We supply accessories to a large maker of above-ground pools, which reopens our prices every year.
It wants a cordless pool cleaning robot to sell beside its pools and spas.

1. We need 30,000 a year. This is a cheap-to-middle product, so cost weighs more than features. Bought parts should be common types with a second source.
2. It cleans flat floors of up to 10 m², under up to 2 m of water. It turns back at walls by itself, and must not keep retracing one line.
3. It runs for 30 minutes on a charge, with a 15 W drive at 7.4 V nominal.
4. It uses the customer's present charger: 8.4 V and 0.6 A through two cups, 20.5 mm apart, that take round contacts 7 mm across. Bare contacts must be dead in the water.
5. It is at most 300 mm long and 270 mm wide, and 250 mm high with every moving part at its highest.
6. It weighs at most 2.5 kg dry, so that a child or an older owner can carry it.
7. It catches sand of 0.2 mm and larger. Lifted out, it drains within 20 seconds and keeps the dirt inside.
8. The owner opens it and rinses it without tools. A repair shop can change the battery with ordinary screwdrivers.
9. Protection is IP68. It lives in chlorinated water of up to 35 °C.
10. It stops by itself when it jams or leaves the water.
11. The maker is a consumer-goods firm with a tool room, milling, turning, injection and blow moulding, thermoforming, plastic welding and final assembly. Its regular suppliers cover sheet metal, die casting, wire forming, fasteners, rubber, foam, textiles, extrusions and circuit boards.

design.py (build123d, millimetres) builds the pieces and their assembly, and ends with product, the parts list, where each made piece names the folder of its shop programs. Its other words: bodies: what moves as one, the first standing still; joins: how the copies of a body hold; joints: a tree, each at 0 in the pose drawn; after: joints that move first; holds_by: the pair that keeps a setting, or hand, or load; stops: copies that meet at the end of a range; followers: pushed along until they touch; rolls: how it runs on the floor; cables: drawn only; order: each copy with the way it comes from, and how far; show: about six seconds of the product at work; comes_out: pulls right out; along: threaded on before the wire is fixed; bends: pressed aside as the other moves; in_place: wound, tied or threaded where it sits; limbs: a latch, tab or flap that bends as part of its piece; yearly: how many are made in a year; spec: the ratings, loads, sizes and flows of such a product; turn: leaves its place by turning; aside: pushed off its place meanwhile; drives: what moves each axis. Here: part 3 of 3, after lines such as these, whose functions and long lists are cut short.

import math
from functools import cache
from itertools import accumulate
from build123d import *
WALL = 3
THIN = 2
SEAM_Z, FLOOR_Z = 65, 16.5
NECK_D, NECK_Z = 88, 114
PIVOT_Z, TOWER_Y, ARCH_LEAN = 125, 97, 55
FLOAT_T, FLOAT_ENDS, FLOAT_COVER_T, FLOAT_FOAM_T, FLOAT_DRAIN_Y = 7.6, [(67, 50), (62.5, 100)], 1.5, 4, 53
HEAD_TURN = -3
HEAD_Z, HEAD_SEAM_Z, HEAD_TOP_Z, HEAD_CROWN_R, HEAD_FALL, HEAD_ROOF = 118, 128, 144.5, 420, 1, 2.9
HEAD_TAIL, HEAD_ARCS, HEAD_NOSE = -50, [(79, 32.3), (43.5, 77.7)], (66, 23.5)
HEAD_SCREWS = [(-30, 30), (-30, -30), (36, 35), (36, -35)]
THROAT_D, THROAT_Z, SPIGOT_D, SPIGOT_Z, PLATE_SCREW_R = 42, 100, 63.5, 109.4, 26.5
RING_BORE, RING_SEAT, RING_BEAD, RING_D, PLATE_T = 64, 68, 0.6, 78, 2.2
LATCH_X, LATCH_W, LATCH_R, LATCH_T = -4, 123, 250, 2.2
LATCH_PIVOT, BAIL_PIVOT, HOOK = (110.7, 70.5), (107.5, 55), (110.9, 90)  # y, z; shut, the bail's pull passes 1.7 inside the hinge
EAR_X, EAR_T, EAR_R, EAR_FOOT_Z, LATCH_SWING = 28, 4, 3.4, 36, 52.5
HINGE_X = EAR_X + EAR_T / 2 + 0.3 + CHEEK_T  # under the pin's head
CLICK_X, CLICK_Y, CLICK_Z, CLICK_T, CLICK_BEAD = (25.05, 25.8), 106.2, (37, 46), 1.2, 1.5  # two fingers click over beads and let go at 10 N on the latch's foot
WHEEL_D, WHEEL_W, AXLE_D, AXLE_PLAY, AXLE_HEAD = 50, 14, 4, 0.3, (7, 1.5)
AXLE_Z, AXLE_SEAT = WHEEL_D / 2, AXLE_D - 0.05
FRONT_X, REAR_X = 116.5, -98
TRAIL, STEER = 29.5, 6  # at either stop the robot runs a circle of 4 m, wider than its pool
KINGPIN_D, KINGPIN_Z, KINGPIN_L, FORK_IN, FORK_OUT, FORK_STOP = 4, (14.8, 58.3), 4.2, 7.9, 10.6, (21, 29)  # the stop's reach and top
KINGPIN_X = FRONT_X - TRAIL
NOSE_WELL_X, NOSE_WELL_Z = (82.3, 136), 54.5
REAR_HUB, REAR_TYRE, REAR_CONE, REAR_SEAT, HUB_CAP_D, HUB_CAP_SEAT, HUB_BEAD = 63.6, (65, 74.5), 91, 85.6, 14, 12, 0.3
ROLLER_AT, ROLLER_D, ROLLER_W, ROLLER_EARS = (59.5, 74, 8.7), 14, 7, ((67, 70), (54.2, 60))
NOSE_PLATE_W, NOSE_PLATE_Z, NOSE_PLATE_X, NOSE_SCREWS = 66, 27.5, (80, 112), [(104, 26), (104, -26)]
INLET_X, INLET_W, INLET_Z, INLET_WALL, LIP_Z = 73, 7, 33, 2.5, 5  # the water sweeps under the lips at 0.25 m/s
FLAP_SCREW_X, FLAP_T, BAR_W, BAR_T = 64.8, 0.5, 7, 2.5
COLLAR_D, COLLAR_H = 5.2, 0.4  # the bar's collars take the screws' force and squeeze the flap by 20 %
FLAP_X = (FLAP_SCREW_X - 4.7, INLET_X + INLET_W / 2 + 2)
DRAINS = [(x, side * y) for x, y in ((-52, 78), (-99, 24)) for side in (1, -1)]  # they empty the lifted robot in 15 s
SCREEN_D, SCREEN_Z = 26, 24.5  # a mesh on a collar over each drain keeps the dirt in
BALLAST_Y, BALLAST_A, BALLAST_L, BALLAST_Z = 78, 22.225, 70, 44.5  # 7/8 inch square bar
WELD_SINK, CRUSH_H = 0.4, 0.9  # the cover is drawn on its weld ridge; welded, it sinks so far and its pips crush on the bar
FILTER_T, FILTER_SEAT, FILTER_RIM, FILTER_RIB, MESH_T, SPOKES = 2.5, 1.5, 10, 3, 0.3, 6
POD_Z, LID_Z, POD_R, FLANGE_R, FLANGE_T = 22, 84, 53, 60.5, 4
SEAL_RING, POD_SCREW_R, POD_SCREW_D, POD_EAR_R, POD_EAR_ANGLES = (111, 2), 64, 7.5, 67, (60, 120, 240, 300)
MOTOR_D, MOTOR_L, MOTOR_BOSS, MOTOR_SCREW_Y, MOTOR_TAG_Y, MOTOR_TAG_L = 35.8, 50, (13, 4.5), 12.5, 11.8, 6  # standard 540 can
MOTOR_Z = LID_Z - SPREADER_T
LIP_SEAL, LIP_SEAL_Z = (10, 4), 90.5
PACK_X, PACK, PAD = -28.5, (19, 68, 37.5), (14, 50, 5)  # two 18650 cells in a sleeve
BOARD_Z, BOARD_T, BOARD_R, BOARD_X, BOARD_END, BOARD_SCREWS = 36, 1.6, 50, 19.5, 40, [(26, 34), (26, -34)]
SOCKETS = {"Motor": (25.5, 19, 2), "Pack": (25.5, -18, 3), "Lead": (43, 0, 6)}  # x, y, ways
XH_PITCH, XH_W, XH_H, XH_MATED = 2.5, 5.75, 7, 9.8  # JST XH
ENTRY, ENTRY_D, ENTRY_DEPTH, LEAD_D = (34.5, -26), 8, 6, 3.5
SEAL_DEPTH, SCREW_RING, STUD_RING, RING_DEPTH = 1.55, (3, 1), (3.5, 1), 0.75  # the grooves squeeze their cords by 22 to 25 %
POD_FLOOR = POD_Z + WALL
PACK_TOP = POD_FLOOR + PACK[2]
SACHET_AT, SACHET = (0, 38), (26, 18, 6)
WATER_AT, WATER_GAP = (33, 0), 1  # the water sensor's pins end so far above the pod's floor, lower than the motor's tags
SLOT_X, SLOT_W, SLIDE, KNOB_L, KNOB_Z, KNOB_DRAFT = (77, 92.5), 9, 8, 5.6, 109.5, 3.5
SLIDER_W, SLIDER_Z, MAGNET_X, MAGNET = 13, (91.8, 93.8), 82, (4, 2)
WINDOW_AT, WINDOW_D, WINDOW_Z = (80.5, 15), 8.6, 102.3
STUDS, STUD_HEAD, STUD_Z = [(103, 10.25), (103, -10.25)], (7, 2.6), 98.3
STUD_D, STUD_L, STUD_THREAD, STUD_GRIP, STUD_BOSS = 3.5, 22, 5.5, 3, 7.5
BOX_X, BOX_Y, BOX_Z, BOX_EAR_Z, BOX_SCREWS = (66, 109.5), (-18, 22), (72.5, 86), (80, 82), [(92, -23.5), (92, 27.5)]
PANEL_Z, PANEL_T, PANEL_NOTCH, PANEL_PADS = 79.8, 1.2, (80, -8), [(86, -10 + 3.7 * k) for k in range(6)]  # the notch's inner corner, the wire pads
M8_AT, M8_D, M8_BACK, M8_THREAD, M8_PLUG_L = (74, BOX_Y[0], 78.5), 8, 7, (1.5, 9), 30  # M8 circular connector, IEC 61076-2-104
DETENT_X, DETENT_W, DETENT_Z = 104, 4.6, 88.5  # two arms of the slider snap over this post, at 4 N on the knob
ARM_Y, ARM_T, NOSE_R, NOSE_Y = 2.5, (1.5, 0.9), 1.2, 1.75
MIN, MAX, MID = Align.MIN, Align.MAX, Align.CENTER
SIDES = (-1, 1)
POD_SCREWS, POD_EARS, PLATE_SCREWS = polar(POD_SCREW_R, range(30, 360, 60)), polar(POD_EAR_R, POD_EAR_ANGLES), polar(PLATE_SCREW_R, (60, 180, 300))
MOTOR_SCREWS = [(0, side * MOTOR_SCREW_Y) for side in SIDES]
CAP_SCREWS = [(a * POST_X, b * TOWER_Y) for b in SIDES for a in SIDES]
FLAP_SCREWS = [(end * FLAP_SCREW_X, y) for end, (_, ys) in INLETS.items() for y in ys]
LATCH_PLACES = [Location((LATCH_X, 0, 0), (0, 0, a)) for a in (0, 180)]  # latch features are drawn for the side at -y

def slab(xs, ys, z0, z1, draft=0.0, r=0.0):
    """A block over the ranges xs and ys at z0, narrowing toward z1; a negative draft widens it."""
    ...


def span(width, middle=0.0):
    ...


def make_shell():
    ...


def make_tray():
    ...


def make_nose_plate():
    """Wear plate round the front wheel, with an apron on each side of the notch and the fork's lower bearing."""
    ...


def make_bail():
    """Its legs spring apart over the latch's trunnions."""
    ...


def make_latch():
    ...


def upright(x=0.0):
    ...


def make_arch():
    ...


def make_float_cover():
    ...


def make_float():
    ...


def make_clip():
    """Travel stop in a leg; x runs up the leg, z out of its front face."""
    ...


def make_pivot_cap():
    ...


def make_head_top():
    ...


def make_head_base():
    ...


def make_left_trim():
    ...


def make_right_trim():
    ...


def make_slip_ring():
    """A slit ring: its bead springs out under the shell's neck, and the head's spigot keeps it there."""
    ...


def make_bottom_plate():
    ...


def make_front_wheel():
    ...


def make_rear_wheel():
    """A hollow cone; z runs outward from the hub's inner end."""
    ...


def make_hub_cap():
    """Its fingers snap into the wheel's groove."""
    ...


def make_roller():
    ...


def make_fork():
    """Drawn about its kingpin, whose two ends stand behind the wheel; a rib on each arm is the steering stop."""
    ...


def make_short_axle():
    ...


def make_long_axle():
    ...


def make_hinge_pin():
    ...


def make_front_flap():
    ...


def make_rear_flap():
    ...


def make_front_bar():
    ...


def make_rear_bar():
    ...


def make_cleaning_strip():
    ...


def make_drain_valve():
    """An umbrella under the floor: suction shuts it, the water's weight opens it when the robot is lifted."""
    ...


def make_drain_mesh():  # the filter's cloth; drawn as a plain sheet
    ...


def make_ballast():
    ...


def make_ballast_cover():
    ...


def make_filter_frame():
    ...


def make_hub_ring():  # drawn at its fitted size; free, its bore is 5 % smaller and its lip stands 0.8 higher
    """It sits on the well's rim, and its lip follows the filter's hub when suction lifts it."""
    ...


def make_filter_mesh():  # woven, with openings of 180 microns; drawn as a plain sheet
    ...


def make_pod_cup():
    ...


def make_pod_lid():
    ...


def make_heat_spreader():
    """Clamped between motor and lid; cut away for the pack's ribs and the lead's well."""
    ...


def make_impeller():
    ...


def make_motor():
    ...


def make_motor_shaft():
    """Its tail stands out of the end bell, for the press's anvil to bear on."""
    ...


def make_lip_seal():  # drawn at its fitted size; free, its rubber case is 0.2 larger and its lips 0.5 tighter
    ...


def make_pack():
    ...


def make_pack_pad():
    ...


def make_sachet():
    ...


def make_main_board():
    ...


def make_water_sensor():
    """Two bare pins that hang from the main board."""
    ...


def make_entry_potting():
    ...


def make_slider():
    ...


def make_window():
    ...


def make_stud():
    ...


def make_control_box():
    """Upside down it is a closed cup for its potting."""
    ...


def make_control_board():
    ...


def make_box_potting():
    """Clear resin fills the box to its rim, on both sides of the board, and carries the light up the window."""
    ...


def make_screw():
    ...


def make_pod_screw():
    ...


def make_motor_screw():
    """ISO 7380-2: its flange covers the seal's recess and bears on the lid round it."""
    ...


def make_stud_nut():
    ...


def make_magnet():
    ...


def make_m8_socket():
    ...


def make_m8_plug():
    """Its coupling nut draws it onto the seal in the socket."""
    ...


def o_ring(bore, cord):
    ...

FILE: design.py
def socket(ways):
    length = XH_PITCH * (ways + 1)
    with BuildPart() as header:
        Box(XH_W, length, XH_H, align=(MID, MID, MIN))
        add(plug(ways), mode=Mode.SUBTRACT)
    return header.part


def plug(ways):
    """Its two ribs key it to the header's slots."""
    length, floor = XH_PITCH * ways + 0.7, 2.05
    with BuildPart() as housing:
        add(slab(span(XH_W - 1.65), span(length), floor, XH_MATED))
        add([slab((-XH_W / 2, 0), span(0.8, side * XH_PITCH * (ways - 1) / 2), floor + 1.5, XH_MATED) for side in SIDES])
        add(slab(span(1.5), span(length + 0.8), floor + 2.5, floor + 1.5, 20))  # lock
        add(slab(span(XH_W - 1.65), span(length + 1.6), XH_MATED - 0.8, XH_MATED))
    return housing.part


# ---------------------------------------------------------------- assembly

HEAD = Rot(0, 0, HEAD_TURN)
ARCH = Location((0, 0, PIVOT_Z), (0, -ARCH_LEAN, 0))
UNDER = Rot(180, 0, 0)
LID_TOP, BOARD_TOP = LID_Z + WALL, BOARD_Z + BOARD_T


def outward(side, x, y, z):
    """A place on one side of the robot whose z points away from its middle."""
    return Location((x, side * y, z), (-90 * side, 0, 0))


def pin_places():
    y, z = LATCH_PIVOT
    return [place * Location((side * HINGE_X, -y, z), (0, side * 90, 0)) for place in LATCH_PLACES for side in SIDES]


if __name__ == "__main__":
    screw, pod_screw, short_axle, stud_ring = make_screw(), make_pod_screw(), make_short_axle(), o_ring(*STUD_RING)
    hinge_pin, drain_mesh = make_hinge_pin(), make_drain_mesh()
    latch, bail, clip, pivot_cap, stud, stud_nut = make_latch(), make_bail(), make_clip(), make_pivot_cap(), make_stud(), make_stud_nut()
    rear_wheel, hub_cap, long_axle, roller = make_rear_wheel(), make_hub_cap(), make_long_axle(), make_roller()
    drain_valve, ballast, ballast_cover, motor_screw, screw_ring = make_drain_valve(), make_ballast(), make_ballast_cover(), make_motor_screw(), o_ring(*SCREW_RING)
    roller_x, roller_y, roller_z = ROLLER_AT
    assembly = Compound(children=[
        Location() * make_tray(),  # Tray-1
        Location() * make_nose_plate(),  # Nose plate-1
        *[Pos(x, y, FLOOR_Z - THIN) * UNDER * screw for x, y in NOSE_SCREWS],  # Nose screw
        Pos(0, 0, INLET_Z) * make_front_flap(),  # Front flap-1
        Location((0, 0, INLET_Z), 180) * make_rear_flap(),  # Rear flap-1
        Pos(0, 0, INLET_Z + COLLAR_H) * make_front_bar(),  # Front flap bar-1
        Location((0, 0, INLET_Z + COLLAR_H), 180) * make_rear_bar(),  # Rear flap bar-1
        *[Pos(x, y, INLET_Z + COLLAR_H + BAR_T) * screw for x, y in FLAP_SCREWS],  # Flap screw
        Location() * make_cleaning_strip(),  # Cleaning strip-1
        *[Pos(x, y, FLOOR_Z) * drain_valve for x, y in DRAINS],  # Drain valve
        *[Pos(x, y, SCREEN_Z) * drain_mesh for x, y in DRAINS],  # Drain mesh
        *[Pos(0, side * BALLAST_Y, FLOOR_Z + WALL + BALLAST_A / 2) * ballast for side in SIDES],  # Ballast
        *[Pos(0, side * BALLAST_Y, BALLAST_Z + WELD_SINK) * ballast_cover for side in SIDES],  # Ballast cover
        Pos(0, 0, SEAM_Z - FILTER_T) * make_filter_frame(),  # Filter frame-1
        Pos(0, 0, SEAM_Z - FILTER_T - MESH_T) * make_filter_mesh(),  # Filter mesh-1
        Pos(0, 0, SEAM_Z - FILTER_T) * make_hub_ring(),  # Hub ring-1
        Pos(KINGPIN_X, 0, 0) * make_fork(),  # Fork-1
        outward(-1, FRONT_X, 0, AXLE_Z) * make_front_wheel(),  # Front wheel-1
        outward(-1, FRONT_X, FORK_OUT, AXLE_Z) * short_axle,  # Front axle-1
        *[outward(side, REAR_X, REAR_HUB, AXLE_Z) * rear_wheel for side in SIDES],  # Rear wheel
        *[outward(side, REAR_X, REAR_SEAT + AXLE_PLAY, AXLE_Z) * long_axle for side in SIDES],  # Rear axle
        *[outward(side, REAR_X, REAR_CONE, AXLE_Z) * hub_cap for side in SIDES],  # Hub cap
        *[outward(side, roller_x, roller_y, roller_z) * roller for side in SIDES],  # Roller
        *[outward(side, roller_x, roller_y + ROLLER_W / 2 + AXLE_PLAY, roller_z) * short_axle for side in SIDES],  # Roller axle
        *[place * latch for place in LATCH_PLACES],  # Latch
        *[place * bail for place in LATCH_PLACES],  # Bail
        *[place * hinge_pin for place in pin_places()],  # Hinge pin
        Location() * make_shell(),  # Shell-1
        Pos(0, 0, NECK_Z) * make_slip_ring(),  # Slip ring-1
        HEAD * make_head_base(),  # Head base-1
        HEAD * make_head_top(),  # Head top-1
        HEAD * make_left_trim(),  # Left trim-1
        HEAD * make_right_trim(),  # Right trim-1
        *[HEAD * Pos(x, y, HEAD_SEAM_Z - 2 * THIN) * UNDER * screw for x, y in HEAD_SCREWS],  # Head screw
        HEAD * Pos(0, 0, SPIGOT_Z) * make_bottom_plate(),  # Bottom plate-1
        *[HEAD * Pos(x, y, SPIGOT_Z - PLATE_T) * UNDER * screw for x, y in PLATE_SCREWS],  # Plate screw
        ARCH * make_arch(),  # Arch-1
        ARCH * upright(FLOAT_COVER_T - FLOAT_T / 2).location * make_float(),  # Float-1
        ARCH * upright(-FLOAT_T / 2).location * make_float_cover(),  # Float cover-1
        *[ARCH * Plane((0, side * TOWER_Y, 0), (0, 0, 1), (1, 0, 0)).location * clip for side in SIDES],  # Clip
        *[Pos(0, side * TOWER_Y, PIVOT_Z) * pivot_cap for side in SIDES],  # Pivot cap
        *[Pos(x, y, PIVOT_Z - WALL) * UNDER * screw for x, y in CAP_SCREWS],  # Cap screw
        Location() * make_pod_cup(),  # Pod cup-1
        Location() * make_pod_lid(),  # Pod lid-1
        Pos(0, 0, LID_Z - SEAL_DEPTH / 2) * o_ring(*SEAL_RING),  # Pod seal-1
        *[Pos(x, y, LID_TOP) * pod_screw for x, y in POD_SCREWS],  # Lid screw
        *[Pos(x, y, LID_Z) * UNDER * pod_screw for x, y in POD_EARS],  # Pod screw
        Pos(0, 0, MOTOR_Z) * make_heat_spreader(),  # Heat spreader-1
        Pos(0, 0, MOTOR_Z) * make_motor(),  # Motor-1
        Pos(0, 0, MOTOR_Z) * make_motor_shaft(),  # Motor shaft-1
        *[Pos(x, y, LID_TOP) * motor_screw for x, y in MOTOR_SCREWS],  # Motor screw
        *[Pos(x, y, LID_TOP - RING_DEPTH / 2) * screw_ring for x, y in MOTOR_SCREWS],  # Screw seal
        Pos(0, 0, LIP_SEAL_Z) * make_lip_seal(),  # Shaft seal-1
        Location() * make_impeller(),  # Impeller-1
        Pos(PACK_X, 0, POD_FLOOR) * make_pack(),  # Battery pack-1
        Pos(PACK_X, 0, PACK_TOP) * make_pack_pad(),  # Pack pad-1
        Pos(*SACHET_AT, POD_FLOOR) * make_sachet(),  # Desiccant-1
        Pos(0, 0, BOARD_Z) * make_main_board(),  # Main board-1
        Pos(*WATER_AT, BOARD_Z) * make_water_sensor(),  # Water sensor-1
        *[Pos(x, y, BOARD_TOP) * screw for x, y in BOARD_SCREWS],  # Board screw
        Pos(*SOCKETS["Motor"][:2], BOARD_TOP) * socket(2),  # Motor socket-1
        Pos(*SOCKETS["Motor"][:2], BOARD_TOP) * plug(2),  # Motor plug-1
        Pos(*SOCKETS["Pack"][:2], BOARD_TOP) * socket(3),  # Pack socket-1
        Pos(*SOCKETS["Pack"][:2], BOARD_TOP) * plug(3),  # Pack plug-1
        Pos(*SOCKETS["Lead"][:2], BOARD_TOP) * socket(6),  # Lead socket-1
        Pos(*SOCKETS["Lead"][:2], BOARD_TOP) * plug(6),  # Lead plug-1
        Pos(*ENTRY, LID_TOP) * make_entry_potting(),  # Entry potting-1
        Location() * make_control_box(),  # Control box-1
        *[Pos(x, y, BOX_EAR_Z[0]) * UNDER * screw for x, y in BOX_SCREWS],  # Box screw
        Pos(*WINDOW_AT, BOX_Z[1]) * make_window(),  # Light window-1
        *[Pos(x, y, STUD_Z) * stud for x, y in STUDS],  # Stud
        *[Pos(x, y, STUD_Z - RING_DEPTH / 2) * stud_ring for x, y in STUDS],  # Stud seal
        Pos(0, 0, PANEL_Z) * make_control_board(),  # Control board-1
        *[Pos(x, y, PANEL_Z) * UNDER * stud_nut for x, y in STUDS],  # Stud nut
        Location(M8_AT, (90, 0, 0)) * make_m8_socket(),  # Box socket-1
        Location(M8_AT, (90, 0, 0)) * make_m8_plug(),  # Box plug-1

        Location() * make_box_potting(),  # Box potting-1
        Location() * make_slider(),  # Slider-1
        Pos(MAGNET_X, 0, BOX_Z[1] + 0.2) * make_magnet(),  # Magnet-1
    ])


# ---------------------------------------------------------------- product

WHITE, GREEN, GREY, BLACK = "#e4e5ea plastic", "#787a6a plastic", "#5c5e5e plastic", "#26282a plastic"
POM, STEEL = "acetal (POM)", "stainless steel 316"
UP, DOWN = [0, 0, 1], [0, 0, -1]
SIDE_NAMES = {1: "right", 2: "left"}  # by the number of the copy; the right side is at -y
MOTOR = "brushed DC motor, 540 can, 7.4 V 15 W, 4000 rpm, 316 shaft, with suppression capacitors"


def made(name, material, finish, folder=None, **more):
    return {name: {"folder": folder or name.lower().replace(" ", "_"), "material": material, "finish": finish, **more}}


def copies(name, count):
    return [f"{name}-{n + 1}" for n in range(count)]


def put(names, way, travel):
    return {"put": [names] if isinstance(names, str) else names, "from": list(way), "travel": travel}


def latch_point(n, at):
    return [LATCH_X, (2 * n - 3) * at[0], at[1]]


def plug_way(name, way):
    x, y, ways = SOCKETS[name]
    return [x, y + XH_PITCH * (way - (ways - 1) / 2), BOARD_TOP + XH_MATED]


def wire(d, colour, *stations):
    return {"d": d, "finish": f"{colour} plastic", "through": [["shell", list(at), list(way)] for at, way in stations]}


FLAP_ROOT, FLAP_LIFT = FLAP_SCREW_X + BAR_W / 2 + 1.5, 40
BAIL_OFF, BAIL_SWING, LATCH_OPEN = 40, 44, 35
FINGER_X, FINGER_ROOT, ARM_ROOT = CLICK_X[1] - CLICK_T / 2, 114.1, SLOT_X[1] + 0.2
TAG_Z = MOTOR_Z - MOTOR_L - MOTOR_TAG_L + 1.5
ARMS = {"left detent arm": 1, "right detent arm": -1}
FINGERS = {f"{side} finger {k + 1}": (n, way) for n, side in SIDE_NAMES.items() for k, way in enumerate(SIDES)}
ARCH_BACK = [-math.cos(math.radians(ARCH_LEAN)), 0, -math.sin(math.radians(ARCH_LEAN))]

product = {
    "name": "Cordless pool cleaning robot",
    "yearly": 30000,
    "pieces": {
        **made("Tray", "ABS", GREEN), **made("Nose plate", "ABS", GREEN), **made("Latch", "ABS", GREEN), **made("Bail", "PP-GF30", GREEN, flexible=True), **made("Hinge pin", STEEL, "stainless steel"),
        **made("Front flap", "silicone", "#d8d8d4 rubber"), **made("Rear flap", "silicone", "#d8d8d4 rubber"),
        **made("Front flap bar", "ABS", GREEN), **made("Rear flap bar", "ABS", GREEN),
        **made("Cleaning strip", "rubber EPDM", "black rubber"), **made("Drain valve", "silicone", "#d8d8d4 rubber"), **made("Hub ring", "silicone", "#d8d8d4 rubber"),
        **made("Ballast", "mild steel S235", "black paint"), **made("Ballast cover", "ABS", GREEN),
        **made("Filter frame", "ABS", WHITE), **made("Filter mesh", "fabric", "#f2f2ee fabric"), **made("Drain mesh", "fabric", "#f2f2ee fabric"),
        **made("Fork", POM, GREY), **made("Front wheel", POM, GREY), **made("Rear wheel", POM, GREEN), **made("Hub cap", POM, GREY), **made("Roller", POM, GREY),
        **made("Front axle", STEEL, "stainless steel", "short_axle"), **made("Roller axle", STEEL, "stainless steel", "short_axle"), **made("Rear axle", STEEL, "stainless steel", "long_axle"),
        **made("Shell", "ABS", WHITE), **made("Slip ring", POM, WHITE), **made("Bottom plate", POM, WHITE),
        **made("Head base", "ABS", WHITE), **made("Head top", "ABS", WHITE), **made("Left trim", "ABS", GREEN), **made("Right trim", "ABS", GREEN),
        **made("Arch", "ABS", WHITE), **made("Float", "foam", "#f0f0f0 foam"), **made("Float cover", "ABS", WHITE), **made("Clip", POM, WHITE), **made("Pivot cap", "ABS", WHITE),
        **made("Pod cup", "ABS", WHITE), **made("Pod lid", "ABS", WHITE), **made("Impeller", POM, BLACK), **made("Pack pad", "foam", "black foam"),
        **made("Main board", "FR4", "#1f6b3a plastic"), **made("Control board", "FR4", "#1f6b3a plastic"), **made("Heat spreader", "aluminium 5052-H32", "aluminium"),
        **made("Control box", "ABS", WHITE), **made("Light window", "PC", "dark grey clear"), **made("Slider", POM, "#656661 plastic"),
        **made("Stud", STEEL, "stainless steel", threads=[{"male": True, "d": 3, "pitch": 0.5, "from": [0, 0, -STUD_L], "to": [0, 0, STUD_THREAD - STUD_L]}]),
        **{f"{name} screw": {"bought": "TAPPING 2.9x9.5", "material": STEEL, "finish": "stainless steel"} for name in ("Nose", "Flap", "Head", "Plate", "Cap", "Board", "Box")},
        **{f"{name} screw": {"bought": "TAPPING 3.5x13", "material": STEEL, "finish": "stainless steel"} for name in ("Lid", "Pod")},
        "Motor screw": {"bought": "flanged button head screw ISO 7380-2 M3 x 8, A4, with locking patch", "material": STEEL, "finish": "stainless steel",
                        "threads": [{"male": True, "d": 3, "pitch": 0.5, "from": [0, 0, 0], "to": [0, 0, -8]}]},
        "Stud nut": {"bought": "ISO4032 M3", "material": STEEL, "finish": "stainless steel"},
        "Magnet": {"bought": "MAGNET 4x2", "finish": "black paint"},  # epoxy coated
        "Pod seal": {"bought": "ORING 111x2", "material": "silicone", "finish": "#b5482e rubber"},  # 60 Shore A, soft enough for a plastic flange
        "Screw seal": {"bought": "ORING 3x1", "material": "rubber EPDM"},
        "Stud seal": {"bought": "ORING 3.5x1", "material": "rubber EPDM"},
        "Shaft seal": {"bought": "rotary shaft double-lip seal 3.175 x 10 x 4, NBR, stainless spring, packed with silicone grease", "material": "rubber NBR", "finish": "black rubber"},
        "Motor": {"bought": MOTOR, "material": "steel", "finish": "zinc steel", "grams": 160,
                  "threads": [{"male": False, "d": 3, "pitch": 0.5, "from": [x, y, 0], "to": [x, y, -4.5]} for x, y in MOTOR_SCREWS]},
        "Motor shaft": {"bought": MOTOR, "material": STEEL, "finish": "stainless steel", "grams": 5},
        "Battery pack": {"bought": "lithium-ion pack 2S1P 18650, 7.4 V 2000 mAh, with protection board and thermistor, live parts coated, cell vents free", "material": "PVC", "finish": "#2c62b5 plastic", "grams": 98},
        "Desiccant": {"bought": "silica gel sachet 2 g, self-adhesive", "material": "card", "finish": "white paint", "grams": 2},
        "Water sensor": {"bought": "2-way pin header, 2.54 mm pitch, long gold-plated pins cut to reach 10 mm below the board", "material": "PA6", "finish": BLACK},
        **{f"{name} socket": {"bought": f"JST B{ways}B-XH-A header, 3 A", "material": "PA6", "finish": "#efe9d8 plastic"} for name, (_, _, ways) in SOCKETS.items()},
        **{f"{name} plug": {"bought": f"JST XHP-{ways} plug with crimp contacts, 3 A", "material": "PA6", "finish": "#efe9d8 plastic"} for name, (_, _, ways) in SOCKETS.items()},
        "Box socket": {"bought": "M8 panel socket with wire tails, 6-pole, keyed, IP68, 1.5 A", "material": "PA6", "finish": BLACK,
                       "threads": [{"male": True, "d": M8_D, "pitch": 1, "from": [0, 0, M8_THREAD[0]], "to": [0, 0, M8_THREAD[1]]}]},
        "Box plug": {"bought": "M8 plug moulded on a six-core lead, keyed, IP68, 1.5 A", "material": "PA6", "finish": BLACK,
                     "threads": [{"male": False, "d": M8_D, "pitch": 1, "from": [0, 0, M8_THREAD[0] + 2], "to": [0, 0, M8_THREAD[1] + 0.2]}]},
        **{f"{name} potting": {"bought": "clear two-part epoxy potting compound", "material": "resin", "finish": "clear"} for name in ("Entry", "Box")},
    },
    "bodies": {
        "tray": ["Tray-1"],
        "shell": ["Shell-1", "Slip ring-1", *copies("Pivot cap", 2), *copies("Cap screw", 4), "Pod cup-1", "Pod lid-1", "Pod seal-1", *copies("Lid screw", 6), *copies("Pod screw", 4),
                  "Heat spreader-1", "Motor-1", *copies("Motor screw", 2), *copies("Screw seal", 2), "Shaft seal-1", "Battery pack-1", "Pack pad-1", "Desiccant-1", "Main board-1", "Water sensor-1", *copies("Board screw", 2),
                  *[f"{name} {half}-1" for name in SOCKETS for half in ("socket", "plug")], "Entry potting-1", "Box socket-1", "Box plug-1",
                  "Control box-1", *copies("Box screw", 2), "Light window-1", *copies("Stud", 2), *copies("Stud seal", 2), "Control board-1", *copies("Stud nut", 2), "Box potting-1"],
        "impeller": ["Impeller-1", "Motor shaft-1"],
        "head": ["Head base-1", "Head top-1", "Left trim-1", "Right trim-1", *copies("Head screw", 4), "Bottom plate-1", *copies("Plate screw", 3)],
        "arch": ["Arch-1", "Float-1", "Float cover-1", *copies("Clip", 2)],
        "slider": ["Slider-1", "Magnet-1"],
        "fork": ["Fork-1", "Front axle-1"],
        "front wheel": ["Front wheel-1"],
        **{f"{side} wheel": [f"Rear wheel-{n}", f"Hub cap-{n}"] for n, side in SIDE_NAMES.items()},
        **{f"{side} roller": [f"Roller-{n}"] for n, side in SIDE_NAMES.items()},
        **{f"{side} latch": [f"Latch-{n}", *[f"Hinge pin-{2 * n - k}" for k in (1, 0)]] for n, side in SIDE_NAMES.items()},
        **{f"{side} bail": [f"Bail-{n}"] for n, side in SIDE_NAMES.items()},
    },
    "joins": [
        ["Cleaning strip-1", "Tray-1", "press"], ["Hub ring-1", "Tray-1", "press"], ["Filter mesh-1", "Filter frame-1", "weld"], ["Filter frame-1", "Tray-1", "rests"], ["Front axle-1", "Fork-1", "press"],
        *[[f"{name}-{n}", "Tray-1", how] for n in SIDE_NAMES for name, how in (("Ballast cover", "weld"), ("Rear axle", "press"), ("Roller axle", "press"))],
        *[[valve, "Tray-1", "snap"] for valve in copies("Drain valve", len(DRAINS))], *[[mesh, "Tray-1", "weld"] for mesh in copies("Drain mesh", len(DRAINS))],
        *[[f"Hub cap-{n}", f"Rear wheel-{n}", "snap"] for n in SIDE_NAMES],
        *[[f"Hinge pin-{2 * n - k}", f"Latch-{n}", "press"] for n in SIDE_NAMES for k in (1, 0)],
        ["Slip ring-1", "Shell-1", "snap"], ["Left trim-1", "Head top-1", "snap"], ["Right trim-1", "Head top-1", "snap"],
        ["Float cover-1", "Arch-1", "weld"], *[[clip, "Arch-1", "snap"] for clip in copies("Clip", 2)],
        ["Shaft seal-1", "Pod lid-1", "press"], ["Impeller-1", "Motor shaft-1", "press"], ["Pack pad-1", "Battery pack-1", "glue"], ["Desiccant-1", "Pod cup-1", "glue"],
        *[join for name in SOCKETS for join in ([f"{name} socket-1", "Main board-1", "solder"], [f"{name} plug-1", f"{name} socket-1", "snap"])],
        ["Water sensor-1", "Main board-1", "solder"],
        ["Entry potting-1", "Pod lid-1", "glue"], ["Box potting-1", "Control box-1", "glue"], ["Light window-1", "Control box-1", "glue"],
        *[[stud, "Control box-1", "press"] for stud in copies("Stud", 2)], ["Box socket-1", "Control box-1", "press"], ["Box socket-1", "Box potting-1", "glue"], ["Magnet-1", "Slider-1", "press"],
    ],
    "joints": [
        {"name": "opening", "type": "slide", "on": "tray", "moves": "shell", "at": [0, 0, SEAM_Z], "axis": UP, "range": [0, 60], "comes_out": True, "holds_by": "hand",
         "after": {f"{side} {part}": angle for side in SIDE_NAMES.values() for part, angle in (("bail", BAIL_OFF), ("latch", LATCH_OPEN))}},
        {"name": "impeller", "type": "hinge", "on": "shell", "moves": "impeller", "at": [0, 0, LID_Z], "axis": UP},
        {"name": "head", "type": "hinge", "on": "shell", "moves": "head", "at": [0, 0, NECK_Z], "axis": UP},
        {"name": "arch", "type": "hinge", "on": "shell", "moves": "arch", "at": [0, 0, PIVOT_Z], "axis": [0, 1, 0], "range": [0, 2 * ARCH_LEAN], "holds_by": "load"},
        {"name": "switch", "type": "slide", "on": "shell", "moves": "slider", "at": [MAGNET_X, 0, SLIDER_Z[0]], "axis": [-1, 0, 0], "range": [0, SLIDE], "holds_by": ["Slider-1", "Control box-1"]},
        {"name": "steering", "type": "hinge", "on": "tray", "moves": "fork", "at": [KINGPIN_X, 0, NOSE_WELL_Z], "axis": UP, "range": [-STEER, STEER], "holds_by": "load"},
        {"name": "front wheel", "type": "hinge", "on": "fork", "moves": "front wheel", "at": [FRONT_X, 0, AXLE_Z], "axis": [0, 1, 0]},
        *[joint for n, side in SIDE_NAMES.items() for y in [2 * n - 3] for joint in (
            {"name": f"{side} wheel", "type": "hinge", "on": "tray", "moves": f"{side} wheel", "at": [REAR_X, y * REAR_TYRE[1], AXLE_Z], "axis": [0, 1, 0]},
            {"name": f"{side} roller", "type": "hinge", "on": "tray", "moves": f"{side} roller", "at": [ROLLER_AT[0], y * ROLLER_AT[1], ROLLER_AT[2]], "axis": [0, 1, 0]},
            {"name": f"{side} latch", "type": "hinge", "on": "tray", "moves": f"{side} latch", "at": latch_point(n, LATCH_PIVOT), "axis": [y, 0, 0], "range": [0, LATCH_SWING],
             "holds_by": [f"Bail-{n}", "Shell-1"], "after": {f"{side} bail": BAIL_OFF}},  # a hand lifts the latch past centre first, then flips the slack bail off
            {"name": f"{side} bail", "type": "hinge", "on": f"{side} latch", "moves": f"{side} bail", "at": latch_point(n, BAIL_PIVOT), "axis": [-y, 0, 0], "range": [0, BAIL_SWING],
             "holds_by": [f"Bail-{n}", "Shell-1"]})],
    ],
    "stops": [
        {"joint": "arch", "at": 0, "between": ["Clip-1", "Pivot cap-1"]}, {"joint": "arch", "at": 2 * ARCH_LEAN, "between": ["Clip-1", "Pivot cap-1"]},
        {"joint": "switch", "at": 0, "between": ["Slider-1", "Shell-1"]}, {"joint": "switch", "at": SLIDE, "between": ["Slider-1", "Shell-1"]},
        *[{"joint": "steering", "at": side * STEER, "between": ["Fork-1", "Tray-1"]} for side in SIDES],
        *[{"joint": f"{side} latch", "at": at, "between": [f"Latch-{n}", other]} for n, side in SIDE_NAMES.items() for at, other in ((0, "Tray-1"), (LATCH_SWING, "Shell-1"))],
        *[{"joint": f"{side} bail", "at": BAIL_SWING, "between": [f"Bail-{n}", "Tray-1"]} for n, side in SIDE_NAMES.items()],
    ],
    "followers": [{"joint": "head", "between": ["Head top-1", "Arch-1"], "toward": 1, "runs_on": 180},
                  *[{"joint": name, "between": [name, "Control box-1"], "toward": -1} for name in ARMS],
                  *[{"joint": name, "between": [name, "Tray-1"], "toward": -1} for name in FINGERS]],
    "bends": [[bail, "Shell-1"] for bail in copies("Bail", 2)],
    "limbs": [{"name": f"{end} flap", "of": f"{end.capitalize()} flap-1", "box": [[FLAP_ROOT, -100, -1], [FLAP_X[1] + 1, 100, FLAP_T + 1]], "at": [way * FLAP_ROOT, 0, INLET_Z + FLAP_T],
               "axis": [0, -way, 0], "range": [0, FLAP_LIFT]} for end, way in (("front", 1), ("rear", -1))]
             + [{"name": name, "of": "Slider-1", "box": [[ARM_ROOT, min(way * 0.1, way * 5), BOX_Z[1]], [DETENT_X + SLIDE, max(way * 0.1, way * 5), SLIDER_Z[0]]],
                 "at": [ARM_ROOT, way * (ARM_Y + ARM_T[0] / 2), DETENT_Z], "axis": [0, 0, way], "range": [0, 7]} for name, way in ARMS.items()]
             + [{"name": name, "of": f"Latch-{n}", "box": [[way * FINGER_X - 1, -FINGER_ROOT, CLICK_Z[0] - 0.3], [way * FINGER_X + 1, -100, CLICK_Z[1] + 0.3]],
                 "at": [LATCH_X + (3 - 2 * n) * way * FINGER_X, (2 * n - 3) * FINGER_ROOT, sum(CLICK_Z) / 2], "axis": [0, 0, way], "range": [0, 3.6]} for name, (n, way) in FINGERS.items()],
    "rolls": {"along": [1, 0, 0], "wheels": [["front wheel", "Front wheel-1"], ["right wheel", "Rear wheel-1"], ["left wheel", "Rear wheel-2"]]},
    "drives": [{"joint": "impeller", "by": ["Motor-1", "Motor shaft-1"], "rated": 0.024, "peak": 0.038, "speed": 24000, "brake": False}],
    # Rails: the pack gives 7.4 V and 2 A through its protection board and the 3 A fuse F1; U1 makes 3.3 V, 20 mA, for the controller and the lights. Asleep, the board draws under 20 uA.
    # Motor: low-side MOSFET Q1; by its shunt the controller ramps it up, limits it to 3 A and stops it on a stall, a dry run or a warm pack; two 0.33 mm2 wires from the motor plug.
    # After 40 s without a wall the controller pauses the pump; the arch floats up, and the robot turns back.
    # Stop: the controller's run signal reaches Q1's gate only through the reed switch, so the slider cuts the motor whatever the controller does.
    # Water: once it bridges the sensor's pins, a latch fed from pack or charger opens Q2 in the motor's plus, and Q3 ahead of the charge switch and its 10 mA path, whatever the controller does.
    # Coating: acrylic on the main board but for the sensor's pins and the headers' contacts; silicone-free contact grease in the plugs, for the sake of the motor's brushes.
    # Pack: minus, thermistor and plus on the pack plug. Charging: 8.4 V, 0.6 A from the studs, behind a diode that keeps them dead; 10 mA past the charge switch wake a flat pack.
    # Reed switch, two lights and the studs: six-core lead from the lead plug through the potted entry to the box plug, and the box socket's tails to the control board.
    # The lead and the motor's wires lie in loops of 130 and more, so that the lid can lie beside the cup while the plugs are seated.
    "cables": [
        wire(LEAD_D, "black", ((M8_AT[0], M8_AT[1] - M8_PLUG_L, M8_AT[2]), (0, -1, 0)), ((72, -59, 81), (-0.45, -0.8, 0.4)), ((59, -65, 88), (-0.9, 0.15, 0.4)), ((50, -51, 94), (-0.25, 0.9, 0.3)),
             ((42, -34, 99), (-0.65, 0.75, 0)), ((*ENTRY, LID_TOP + 1), DOWN), ((*ENTRY, LID_Z - 6), DOWN), ((40, -13, 67), (0.3, 0.95, 0)), ((37, 24, 71), (-0.5, 0.85, 0)), ((14, 44, 72), (-1, 0, 0)),
             ((4, 34, 68), (0, -0.95, -0.3)), ((14, 24, 64), (1, 0, 0)), ((37, 12, 62), (0.5, -0.85, -0.1)), (plug_way("Lead", 2.5), DOWN)),
        *[wire(0.9, colour, ((M8_AT[0] + 2.5 - k, M8_AT[1] + M8_BACK, M8_AT[2] - 1), (0, 1, 0)), ((x - 7 - k / 2, 2.4 * k - 8.8, PANEL_Z - 2.5), (1 - k / 8, k / 5, 0)),
               ((x - 2.5, y, PANEL_Z - 2.5), (1, 0, 0)), ((x, y, PANEL_Z), UP)) for k, ((x, y), colour) in enumerate(zip(PANEL_PADS, ("red", "black", "blue", "white", "green", "yellow")))],
        wire(1.4, "red", (plug_way("Motor", 1), UP), ((24, 32, 57), (-0.4, 0.9, 0)), ((4, 48, 56), (-1, 0, 0)), ((-15, 42, 52), (-0.3, -0.9, -0.3)), ((-7, 29, 49), (1, 0, -0.2)), ((9, 32, 43), (0.7, 0, -0.7)),
             ((9, 24, 33), (-0.5, -0.7, -0.5)), ((0, MOTOR_TAG_Y + 0.2, TAG_Z), (-0.4, -0.9, 0))),
        wire(1.4, "black", (plug_way("Motor", 0), UP), ((21, 29, 59), (-0.5, 0.85, 0)), ((4, 43, 59), (-1, 0, 0)), ((-9, 36, 56), (0, -0.95, -0.3)), ((1, 26, 53), (1, 0, -0.2)), ((15, 21, 42), (0.2, -0.2, -0.95)),
             ((13, 6, 28), (-0.2, -1, 0)), ((1.8, -MOTOR_TAG_Y, TAG_Z), (-0.7, -0.7, 0))),
        *[wire(1.4, colour, (plug_way("Pack", way), UP), ((17, -30 + 1.6 * way, 58 + 1.6 * way), (-0.7, -0.7, 0)), ((-20, -41, 52 + 1.6 * way), (-1, 0, 0)),
               ((PACK_X, -PACK[1] / 2, 52 + 1.6 * way), (0, 1, 0))) for way, colour in enumerate(("black", "yellow", "red"))],
    ],
    "order": [
        {"put": ["Tray-1"]}, put(copies("Ballast", 2), UP, 70), put(copies("Ballast cover", 2), UP, 50),
        put(["Front flap-1", "Rear flap-1"], UP, 60), put(["Front flap bar-1", "Rear flap bar-1"], UP, 60), put(copies("Flap screw", 6), UP, 60),
        put(["Cleaning strip-1", *copies("Drain valve", len(DRAINS))], DOWN, 30), put(copies("Drain mesh", len(DRAINS)), UP, 60),
        {"group": "steering", "steps": [{"put": ["Fork-1"]}, put("Front wheel-1", (1, 0, 0), 40), put("Front axle-1", (0, -1, 0), 30)]},
        put("@steering", DOWN, 65), put("Nose plate-1", DOWN, 35), put(copies("Nose screw", 2), DOWN, 30),
        *[step for n in SIDE_NAMES for out in [(0, 2 * n - 3, 0)] for step in (
            put(f"Rear wheel-{n}", DOWN, 55), put(f"Rear axle-{n}", out, 75), put(f"Hub cap-{n}", out, 35), put(f"Roller-{n}", DOWN, 20), put(f"Roller axle-{n}", out, 60))],
        {"group": "filter", "steps": [{"put": ["Filter frame-1"]}, put("Filter mesh-1", DOWN, 10)]}, put("Hub ring-1", UP, 30), put("@filter", UP, 30),
        {"group": "lid", "steps": [{"put": ["Pod lid-1"]}, put("Shaft seal-1", UP, 15), put("Heat spreader-1", DOWN, 25), put(["Motor-1", "Motor shaft-1"], DOWN, 50), put(copies("Screw seal", 2), UP, 15),
                                   put(copies("Motor screw", 2), UP, 30), put("Impeller-1", UP, 20), {"put": ["Entry potting-1"], "in_place": "poured"}]},
        {"group": "board", "steps": [{"put": ["Main board-1"]}, put([f"{name} socket-1" for name in SOCKETS], UP, 10), put("Water sensor-1", DOWN, 15)]},
        {"group": "pod", "steps": [{"put": ["Pod cup-1"]}, put("@board", UP, 55), put(copies("Board screw", 2), UP, 65), put(["Battery pack-1", "Desiccant-1"], UP, 65), put("Pack pad-1", UP, 30),
                                   put([f"{name} plug-1" for name in SOCKETS], UP, 50), put("Pod seal-1", UP, 10), put("@lid", UP, 60), put(copies("Lid screw", 6), UP, 30)]},
        {"group": "controls", "steps": [{"put": ["Control box-1"]}, put(["Light window-1", *copies("Stud seal", 2)], UP, 30), put(copies("Stud", 2), UP, 30), put("Box socket-1", (0, -1, 0), 15),
                                        put("Control board-1", DOWN, 15), put(copies("Stud nut", 2), DOWN, 15), {"put": ["Box potting-1"], "in_place": "poured"}]},
        {"group": "knob", "steps": [{"put": ["Slider-1"]}, put("Magnet-1", DOWN, 10)]},
        {"group": "jet head", "steps": [{"put": ["Head top-1"]}, put(["Left trim-1", "Right trim-1"], UP, 20), put("Head base-1", DOWN, 20), put(copies("Head screw", 4), DOWN, 30)]},
        {"group": "float arch", "steps": [{"put": ["Arch-1"]}, put("Float-1", ARCH_BACK, 15), put("Float cover-1", ARCH_BACK, 15)]},
        {"group": "top", "steps": [{"put": ["Shell-1"]}, put("Slip ring-1", UP, 20), put("@float arch", UP, 40), put(copies("Pivot cap", 2), UP, 60), put(copies("Cap screw", 4), DOWN, 70),
                                   put(copies("Clip", 2), [-v for v in ARCH_BACK], 20), {**put("@jet head", UP, 80), "turn": {"at": [0, 0, 0], "axis": UP, "angle": -17}},
                                   put("Bottom plate-1", DOWN, 50), put(copies("Plate screw", 3), DOWN, 60),
                                   put("@knob", DOWN, 50), put("@controls", DOWN, 45), put(copies("Box screw", 2), DOWN, 35), put("@pod", DOWN, 55), put(copies("Pod screw", 4), DOWN, 80),
                                   {"put": ["Box plug-1"], "path": [[0, -10, 0], [0, 0, -30]]}]},
        *[step for n in SIDE_NAMES for out in [(0, 2 * n - 3, 0)] for step in (
            put(f"Latch-{n}", out, 25), *[put(f"Hinge pin-{2 * n - 1 + k}", ((3 - 2 * n) * way, 0, 0), 30) for k, way in enumerate(SIDES)], put(f"Bail-{n}", out, 25))],
        {**put("@top", UP, 70), "aside": {f"Bail-{n}": [0, (2 * n - 3) * 20, 0] for n in SIDE_NAMES}},
    ],
    # The robot runs away from its jet, and the water lays the arch back; at a wall the arch floats up and lets the head turn.
    "show": [
        {"move": {"switch": SLIDE}, "seconds": 0.5},
        {"move": {"impeller": 1080, "front flap": FLAP_LIFT, "rear flap": FLAP_LIFT, "arch": ARCH_LEAN, "steering": STEER}, "seconds": 1, "steady": True},
        {"move": {"impeller": 1944, "arch": 0, "roll": 80}, "seconds": 0.8, "steady": True},
        {"move": {"impeller": 3024, "roll": 300}, "seconds": 1, "steady": True},
        {"move": {"impeller": 4104, "arch": ARCH_LEAN, "steering": -STEER}, "seconds": 1, "steady": True},
        {"move": {"impeller": 4968, "arch": 2 * ARCH_LEAN, "roll": 220}, "seconds": 0.8, "steady": True},
        {"move": {"impeller": 6048, "roll": 0}, "seconds": 1, "steady": True},
    ],
    "spec": {"size": [270, 244, None], "grams": 2270, "volts": 7.4, "watts": 15, "ip": 68, "run_hours": 0.5,
             "loads": [{"in": "Pod cup-1", "bar": 0.2}],
             "flows": [{"of": "water", "bar": 0.02, "in": [INLET_X, 0, FLOOR_Z + 2], "out": [HEAD_NOSE[0] - 3, -3.3, HEAD_SEAM_Z], "open": {"front flap": FLAP_LIFT, "rear flap": FLAP_LIFT}}]},
}
